We keep getting asked for a big round cell culture dish with a lid, for labs that grow attached cells in quantity. They fill it on the clean bench, keep it in the incubator, look at the cells on an inverted microscope and throw it away. Plan on 2,000,000 a year. I want it packed and sterile for no more than 40 cents.

The cells need at least 135 cm² of flat, clear floor that they stick to, no more than 3 mm above the microscope stage. The usual 35 ml of medium should stand 2 to 3 mm deep. Existing holders and grippers take a dish wall 138 to 144 mm across outside and 13 to 20 mm high. Labs swap lids, so ours must be 2 to 4 mm wider inside than the wall and 6 to 10.5 mm high. Two dishes sit side by side on a 330 mm shelf, so 165 mm each at the widest. Ten filled ones must stack under a 240 mm shelf gap without sliding off each other, and a wet dish mustn't pick up the lid below it. Waste is charged by weight, so keep it under 60 g with the lid.

With the lid on, incubator gas has to get in, even at the bottom of a stack, and dust mustn't fall in. A gloved hand should pick up the closed dish without coming away with just the lid. When you do want the lid, it should lift with half a newton at most and leave the dish where it is. People write on the lid where things are growing, so they need to find its old position again. It lives at 4 to 37 °C in damp air, gets wiped outside with 70% ethanol, and must arrive sterile to a 1 in a million assurance level.

## Design

**Floor and height inside the holders' band**

135 cm² is a flat circle 131 mm across. The holders allow a wall of 138 to 144 mm. The narrow end would do, with about 143 cm², but these labs want cells in quantity, so I go to about 142 mm. With a 1.1 mm wall and a 0.5 mm inside corner, the flat is 138.8 mm across, or 151 cm². On that, 35 ml stands 2.3 mm deep.

The loads are small. Two clear plastic pieces of this size come to about 54 g, or 0.54 N. I allow 36 ml of medium, 0.36 N, so a filled dish weighs 0.9 N and the lowest of ten carries nine of them, about 8 N.

Floor thickness is a trade between sag and weight. If I treat the 1.1 mm floor as a plate resting freely on a ring near its edge, it sags about 0.12 mm under the medium and its own weight. At 0.7 mm it would sag more than three times as much, and the medium would be visibly deeper in the middle. At 1.5 mm throughout, the dish would weigh over 70 g and miss the 60 g limit. So floor and lid top are 1.1 mm, and the walls close to that.

The base is 19.5 mm high, near the top of its band. A 13 mm base would save shelf height, but a skirt as deep as mine would end about 5 mm above the bench and leave no room for fingers below it.

**Gas in, dust out**

One way to breathe is a tight lid with a filter membrane. That adds a third piece and a welding step at two million a year, which 40 cents argues against. A tight lid also spoils the lift: the empty base weighs only about 0.29 N, so any grip stronger than that takes the base up too. A plain lid lying flat on the rim lifts easily, but it closes the gas path, and condensate would seal it.

I choose a loose lid held 0.4 mm off the rim by three low pads under its ceiling. Three points all touch, even if the rim isn't quite flat. Even at their 2.6 mm roots the pads cover only 7.8 mm of a 444 mm rim, so 98% of the slit stays open, about 175 mm². The skirt overlaps the wall by 7.8 mm, so air must rise between the walls before it crosses the rim. Falling dust does not take that route.

The lid's bore is 144.8 mm over a 142.4 mm rim, which gives 1.2 mm of side play each way. The pads must still bear with the lid pushed right over. The flat top of the rim lies between radii 70.5 and 70.9 mm, and the pads' flats run from 68.6 to 72.3 mm, which covers that shift.

Under a full stack each pad carries about 2.8 N, or some 3.4 N on the worst one if all the dishes sit off to one side. On roughly 0.4 mm² of contact with the lid pushed aside, that is under 10 MPa, which polystyrene bears.

**Picking up both pieces**

The skirt stands 2.7 mm proud of the wall, so a hand closing on the dish meets the lid first. I could cut the lid to the 6 mm minimum, stacking ring included. That bares about 16 mm of wall, barely a fingertip, and costs over half the overlap against dust.

Instead the base gets a ring of its own below the skirt, 149 mm across and 1.1 mm thick, with its top at 9.0 mm. It stands about 0.5 mm beyond the centred lid and 2.7 mm below the skirt's edge, so gas still passes. With a wet-glove friction of 0.3, lifting 0.9 N takes a pinch of 0.9 / (2 × 0.3) = 1.5 N.

The ring's edge carries 540 rounded notches, 0.3 mm deep at 0.87 mm pitch, to stop a glove sliding round. Round crests and roots leave no sharp notch for a brittle plastic to crack from.

**Ten high and wet**

A foot ring 1.2 mm high keeps the viewing floor off the bench and free of scratches. It puts the cells 2.3 mm above the stage. On the lid, a ring 0.9 mm high surrounds the foot of the dish above, with 0.4 mm of radial play. The upper floor clears that ring by 0.3 mm, so the weight goes through the foot and not the ring.

A closed foot standing in a film of water could hold the lid below by suction. Two gaps, 8 mm wide and 0.8 mm high, let air in under the floor.

The foot bears at about radius 69.4 mm, and the pads stand on the rim at about 70.7 mm. The load therefore passes down close to the wall, not through the middle of the lid.

For finding the lid's position, a raised arrow 0.15 mm high sits on the lid and another under the floor, both 64 mm from the centre. When they lie over each other, the lid is back where it was.

**Two clear mouldings**

Both pieces are clear medical polystyrene. It is stiff, takes radiation sterilising and costs less than polycarbonate, whose heat resistance is wasted on a dish used at 37 °C. Thermoforming would be cheap to tool, but sheet cannot give a flat floor with a solid foot below it and a notched ring on the wall. Injection moulding can, and two million a year pays for the tools.

The base parts at the top of the grip ring. Below that line the outside widens upward and leaves the cavity; above it the wall narrows upward and leaves the stripper ring. Stripping at the edge keeps ejector marks off the floor.

A centre gate would shorten the flow but leave a scar in the middle of the view, so each piece is gated at its edge. In the base the melt runs about 170 mm, 155 times the wall, which calls for an easy-flowing grade. The lid parts just above its rounded skirt edge, and two fine 0.15 mm steps round the skirt widen toward that line so that they release.

Plain polystyrene doesn't hold cells well, so the open base gets a plasma treatment on its floor, and no release agent is allowed in the mould. Then the lid is lowered on with the arrows in line. Five dishes are stacked, sealed in a bag and sterilised by gamma rays to ISO 11137. Treatment and sterilising are bought services; there are no bought parts.

**Against the brief**

- Growth area: met, 151 cm², of which about 148 cm² lies inside the foot ring and is clear from below, where 135 cm² is asked. Cells sticking to it: to be tested, after treatment to a water contact angle of 18 to 38 degrees.
- Cells above the stage: met, 2.3 mm plain, less the slight sag, against 3 mm at most.
- Depth of 35 ml: met, 2.3 mm on average, within 2 to 3 mm.
- Wall for holders: met by the wall itself, 142.0 to 142.6 mm across (138 to 144) and 19.5 mm high (13 to 20). The 149 mm grip ring is 5 mm too wide for them and stops a holder more than 7.9 mm deep, so the fit in existing holders is to be tested. If they are deeper, the ring must shrink to 144 mm and the grip be solved anew.
- Lid fit: in nominal width inside the 2 to 4 mm, 2.4 mm wider than the rim and 2.2 mm wider than the wall at its widest. That leaves 0.2 mm for the tolerance of two mouldings, so it isn't shown yet. A wider bore would make a stack lean further, so the two are to be worked out together. Height is met in nominal size, 10.2 mm with the ring, and is to be measured. A skirt 0.3 mm longer would cover more of the wall against dust, but at 10.5 mm it would leave nothing for moulding tolerance. Swapped lids may be 10.5 mm high, so the grip ring's top is at 19.5 − 10.5 = 9.0 mm. Close under my own skirt, at 10.9 mm, it would catch any lid whose skirt hangs more than 8.6 mm below the rim. The lower place leaves holders and fingers 1.9 mm less below the ring.
- Width: met for a dish, 149 mm, or 149.7 mm with the lid pushed aside, of the 165 mm it may take. Met in nominal size for a stack of ten that leans by all its play: 149.7 + 9 × (1.2 + 0.4) = 164.1 mm. With 0.6 mm of play round the foot instead of 0.4 it would be about 166 mm, 1 mm too wide. The closer ring means that a dish needs setting down a little more exactly.
- Ten in a stack: met on height, 9 × 21.0 + 21.9 = 211 mm under a 240 mm gap. The rings keep dishes from sliding on a level shelf, but a knock is to be tested: if all the play adds up one way, the top dish sits 14 mm off centre.
- Wet dish leaving the lid below: to be tested.
- Mass: met, 54 g against 60 g.
- Gas with the lid on: the slit is open. At the bottom of a stack, to be tested. As a straight beam with held ends, the skirt sags about 0.1 mm between pads under 8 N, but its curve adds twist, and 37 °C adds creep. Condensate could also bridge parts of a 0.4 mm slit.
- Dust: to be tested.
- Picking up the closed dish: to be tested. A lid pushed fully aside overhangs the grip ring by 0.7 mm until the pinch pushes it back, and a soft fingertip also touches the skirt.
- Lifting the lid: met on force when dry, 0.25 N of the 0.5 N allowed; with condensate in the slit, to be tested. It has no tab, so it needs a hand spread over 148 mm; small hands should try it.
- Finding the lid's position: met to within the side play, if the arrows are in line when the lid is written on. The lower one takes a small patch out of the clear view.
- Temperature and damp air: met, polystyrene suits 4 to 37 °C and takes up almost no water. Ethanol: a quick wipe should do no harm, but solvents can craze polystyrene, so to be tested.
- Sterility: to be validated.
- 40 cents: not costed. Two pieces, one cheap plastic, thin walls and no membrane or fastener serve it, but moulding, plasma, bagging and gamma rays still have to be priced.

One moulding risk remains. Filling the base's 28 cm³ in about a second through a 2.6 × 0.8 mm gate shears the melt at about 100,000 per second, which is far above the 40,000 or so usual for polystyrene. At that fill time the gate must be about 6.6 mm wide. I'll still look for blush beside it in the first shots.

Three checks hold up the release, because the sizes they test are cut into the moulds. Next:

1. Try the base in holders and in gloved hands.
2. Check the lid's height and bore and the width of a leaning stack with moulding tolerance.
3. Try gas exchange and lifting in a wet stack of ten. If the slit closes, the pads must be higher; if a lid comes up with the dish above, the foot needs larger gaps.

design.py (build123d, millimetres) builds the pieces and their assembly, and ends with product, the parts list, where each made piece names the folder of its shop programs. Its other words: bodies: what moves as one, the first standing still; joints: a tree, each at 0 in the pose drawn; loose: taken away before the rest moves; stops: copies that meet at the end of a range; order: each copy with the way it comes from, and how far; show: about six seconds of the product at work; carries: the load of its use; yearly: how many are made in a year; spec: the ratings, loads, sizes and flows of such a product.

FILE: design.py
"""Vented cell culture dish, 150 x 20, with a notched grip ring."""

from math import radians, tan

from build123d import *


WALL = 1.1  # floor, lid top and skirt
EDGE_R = 0.3
CORNER_R = 0.5
BEAD_R = 0.2  # foot and stacking ring
BEAD_DRAFT = 5.0

# Base: its wall is the standard face "dish 150", 138 to 144 outside and 13 to 20 high
GROWTH_D = 138.8  # the flat of the floor, inside its rounded corner
BASE_H = 19.5
BASE_DRAFT = 1.0
RIM_D = 142.4
RIM_DRAFT = 0.6
FOOT_D = 139.6
FOOT_W = 0.9
FOOT_H = 1.2  # in a stack it keeps the floor 0.3 above the ring of the lid below
FOOT_GAP_W = 8.0  # a gap at each side lets air under the floor, so that a wet foot can't lift the lid below
FOOT_GAP_H = 0.8
GRIP_D = 149.0
GRIP_Z = 9.0  # a swapped lid, up to 10.5 high, must not land on the ring
GRIP_T = 1.1
GRIP_DRAFT = 3.0
TEETH = 540
TOOTH_H = 0.3
TOOTH_FLANK = 70  # slope between a round crest and a round root

# Lid: its bore is the standard face "dish 150 lid", 2 to 4 over the base and 6 to 10.5 high
LID_BORE = 144.8
LID_H = 9.3
LID_DRAFT = 1.5
STEPS = 2  # fine lines round the skirt, each a step outward toward its edge
STEP_W = 0.15
STEP_PITCH = 3.0
STACK_PLAY = 0.3  # at the foot's root; its taper makes this 0.4
STACK_W = 0.9
STACK_H = 0.9
CAMS = 3
CAM_W = 2.6
CAM_L = 5.0  # spans the rim wherever the lid lies within its side play
CAM_DRAFT = 60  # gentle flanks leave no notch
VENT = 0.4

ARROW_Y = 64.0  # one arrow on the lid, one under the floor
ARROW_L = 6.0
ARROW_W = 3.0
ARROW_H = 0.15

FLOOR_R = GROWTH_D / 2 + CORNER_R
FLOOR_Z = FOOT_H + WALL
CEILING_Z = LID_H - WALL
LID_Z = BASE_H + VENT - CEILING_Z


def lean(height, angle):
    return height * tan(radians(angle))


def rim_r(z):
    """Outside radius of the base's upper wall at height z."""
    return RIM_D / 2 + lean(BASE_H - z, RIM_DRAFT)


def skirt_r(z):
    """Outside radius of the lid's skirt at height z, without its steps."""
    return LID_BORE / 2 + WALL + lean(CEILING_Z - z, LID_DRAFT)


LID_D = 2 * (skirt_r(0) + STEPS * STEP_W)


def corners(sketch, *points):
    return [sketch.vertices().sort_by_distance((r, z, 0))[0] for r, z in points]


def bead(r, z, width, height):
    """Section of a stacking ring from radius r outward; a negative height hangs it under z."""
    side = lean(abs(height), BEAD_DRAFT)
    return [(r, z), (r + side, z + height), (r + width - side, z + height), (r + width, z)]


def arrow(z):
    """Orientation arrow at height z, pointing to the back."""
    with BuildSketch(Plane.XY.offset(z)) as mark:
        with Locations((0, ARROW_Y)):
            Triangle(a=ARROW_W, b=ARROW_L, c=ARROW_L)
    return mark.sketch


def make_base():
    """Origin: the middle of the plane that the foot stands on."""
    under = GRIP_Z - GRIP_T
    ledge = RIM_D / 2 + WALL
    floor = (FLOOR_R, FLOOR_Z)
    heel = (FLOOR_R + WALL, FOOT_H)
    rim = [(RIM_D / 2, BASE_H), (FLOOR_R + lean(BASE_H - FLOOR_Z, BASE_DRAFT), BASE_H)]
    roots = [(heel[0] + lean(under - FOOT_H, BASE_DRAFT), under), (rim_r(GRIP_Z), GRIP_Z)]
    foot = bead(FOOT_D / 2 - FOOT_W, FOOT_H, FOOT_W, -FOOT_H)
    flanks = [Vector((GRIP_D - TOOTH_H) / 2, 0).rotate(Axis.Z, (n + 0.5) * 180 / TEETH) for n in range(2 * TEETH)]
    waves = [Edge.make_tangent_arc(a, a.rotate(Axis.Z, 90 - TOOTH_FLANK * (-1) ** n), b) for n, (a, b) in enumerate(zip(flanks, flanks[1:] + flanks[:1]))]  # crests and roots in turn
    with BuildPart() as grip:
        with BuildSketch(Plane.XY.offset(GRIP_Z)):
            with BuildLine():
                add(waves)
            make_face()
        extrude(amount=-GRIP_T, taper=GRIP_DRAFT)
        Hole(ledge, depth=BASE_H)
    with BuildPart() as base:
        with BuildSketch(Plane.XZ) as section:
            Polygon((0, FOOT_H), *foot, heel, roots[0], (ledge, under), (ledge, GRIP_Z), roots[1], *rim, floor, (0, FLOOR_Z), align=None)
            fillet(corners(section, floor), CORNER_R)
            fillet(corners(section, heel, *rim, *roots, foot[0], foot[3]), EDGE_R)
            fillet(corners(section, *foot[1:3]), BEAD_R)
        revolve(axis=Axis.Z)
        with BuildSketch(Plane.YZ):
            Trapezoid(FOOT_GAP_W, FOOT_GAP_H, 45, align=(Align.CENTER, Align.MIN))
        extrude(amount=FOOT_D, both=True, mode=Mode.SUBTRACT)
        extrude(arrow(FOOT_H), amount=-ARROW_H, taper=BEAD_DRAFT)
        add(grip.part)
    return base.part


def make_lid():
    """Origin: the middle of the skirt's open edge."""
    ceiling = (LID_BORE / 2, CEILING_Z)
    mouth = [(skirt_r(0) - WALL, 0), (LID_D / 2, 0)]
    shoulder = (skirt_r(LID_H), LID_H)
    steps = []
    for n in range(STEPS):
        z, proud = (n + 1) * STEP_PITCH, (STEPS - n) * STEP_W
        steps += [(skirt_r(z) + proud, z), (skirt_r(z) + proud - STEP_W, z + STEP_W)]
    ring = bead(FOOT_D / 2 + STACK_PLAY, LID_H, STACK_W, STACK_H)[::-1]
    with BuildPart() as cam:
        with BuildSketch(Plane.XY.offset(CEILING_Z)):
            with Locations(((LID_BORE + WALL - CAM_L) / 2, 0)):
                SlotOverall(CAM_L, CAM_W)
        extrude(amount=-VENT, taper=CAM_DRAFT)
    with BuildPart() as lid:
        with BuildSketch(Plane.XZ) as section:
            Polygon((0, CEILING_Z), ceiling, *mouth, *steps, shoulder, *ring, (0, LID_H), align=None)
            fillet(corners(section, ceiling, shoulder), CORNER_R)
            fillet(corners(section, *mouth, *steps[1::2]), EDGE_R)
            fillet(corners(section, *ring), BEAD_R)
        revolve(axis=Axis.Z)
        extrude(arrow(LID_H), amount=ARROW_H, taper=BEAD_DRAFT)
        with PolarLocations(0, CAMS, start_angle=90):
            add(cam.part)
    return lid.part


if __name__ == "__main__":
    assembly = Compound(children=[
        Location((0, 0, 0)) * make_base(),  # Base-1
        Location((0, 0, LID_Z)) * make_lid(),  # Lid-1
    ])

LIFT = 30
LID_N = 0.25  # weight of the lid
DISH_N = 0.54  # weight of the empty dish with its lid
TURN_NMM = 6  # the cams rubbing on the rim
ON_RING = [0, -GRIP_D / 2, GRIP_Z - GRIP_T / 2]
ON_SKIRT = [-skirt_r(LID_H / 2) - STEP_W, 0, LID_Z + LID_H / 2]

# Outside services, in this order after moulding; the shop has no machine for them, and they change no size
TREATMENT = "plasma on the growth floor of the open base, to a water contact angle of 18 to 38 degrees; no release agent in the mould"
STERILISING = "gamma rays to ISO 11137, sterility assurance level 1e-6, lid on, in sealed bags of five"

product = {
    "name": "Cell culture dish 150 x 20",
    "yearly": 2000000,
    "pieces": {
        "Base": {"folder": "base", "material": "PS medical", "finish": "clear"},
        "Lid": {"folder": "lid", "material": "PS medical", "finish": "clear"},
    },
    "bodies": {"base": ["Base-1"], "lid": ["Lid-1"]},
    "joints": [
        {"name": "lid", "type": "turn-slide", "on": "base", "moves": "lid", "at": [0, 0, BASE_H], "axis": [0, 0, 1], "range": [0, LIFT], "loose": True},  # the lid turns all round and comes right off; its side play on the rim is in the pieces but no joint
    ],
    "stops": [{"joint": "lid.slide", "at": 0, "between": ["Lid-1", "Base-1"]}],
    "order": [{"put": ["Base-1"]}, {"put": ["Lid-1"], "from": [0, 0, 1], "travel": LIFT}],
    "show": [
        {"move": {"lid.slide": LIFT}, "seconds": 1.5},
        {"move": {"lid.turn": 60}, "seconds": 1.5},
        {"move": {"lid.slide": 0}, "seconds": 1.5},
        {"move": {"lid.turn": 0}, "seconds": 1.5},
    ],
    "carries": [
        {"on": ["Base-1"], "newtons": 0.36},  # 36 ml of medium
        {"on": ["Lid-1"], "newtons": 8},  # nine filled dishes stacked on it
    ],
    "spec": {
        "size": [GRIP_D, GRIP_D, LID_Z + LID_H + STACK_H],
        "grams": 54,
        "mates": [["Base-1", "dish 150"], ["Lid-1", "dish 150 lid"]],
        "wetted": ["Base-1", "Lid-1"],
        "meets": ["water", "ethanol"],  # culture medium inside, and a wipe with 70% ethanol outside
        "range_c": [4, 37],
        "surface_treatment": {"Base-1": TREATMENT},
        "sterile": STERILISING,
        "acts": [
            {"act": "lift", "mate": "bench", "grip": "Base-1", "at": ON_RING, "curve": [[0, DISH_N], [50, DISH_N]], "source": "worked"},
            {"act": "lift lid off", "joint": "lid.slide", "from": 0, "to": LIFT, "grip": "Lid-1", "at": ON_SKIRT, "hold": "Base-1", "by": [], "curve": [[0, LID_N], [LIFT, LID_N]], "source": "worked"},
            {"act": "lower lid on", "joint": "lid.slide", "from": LIFT, "to": 0, "grip": "Lid-1", "at": ON_SKIRT, "hold": "Base-1", "by": [], "curve": [[LIFT, -LID_N], [0, -LID_N]], "source": "worked"},
            {"act": "turn lid to match the arrows", "joint": "lid.turn", "from": 60, "to": 0, "grip": "Lid-1", "at": ON_SKIRT, "hold": "Base-1", "by": [["Lid-1", "Base-1"]], "curve": [[60, TURN_NMM], [0, TURN_NMM]], "source": "worked"},
            {"act": "set down on a stack", "mate": "stacking ring of a second dish", "grip": "Base-1", "at": ON_RING, "curve": [[50, -DISH_N], [0, -DISH_N]], "source": "worked"},
        ],
    },
}
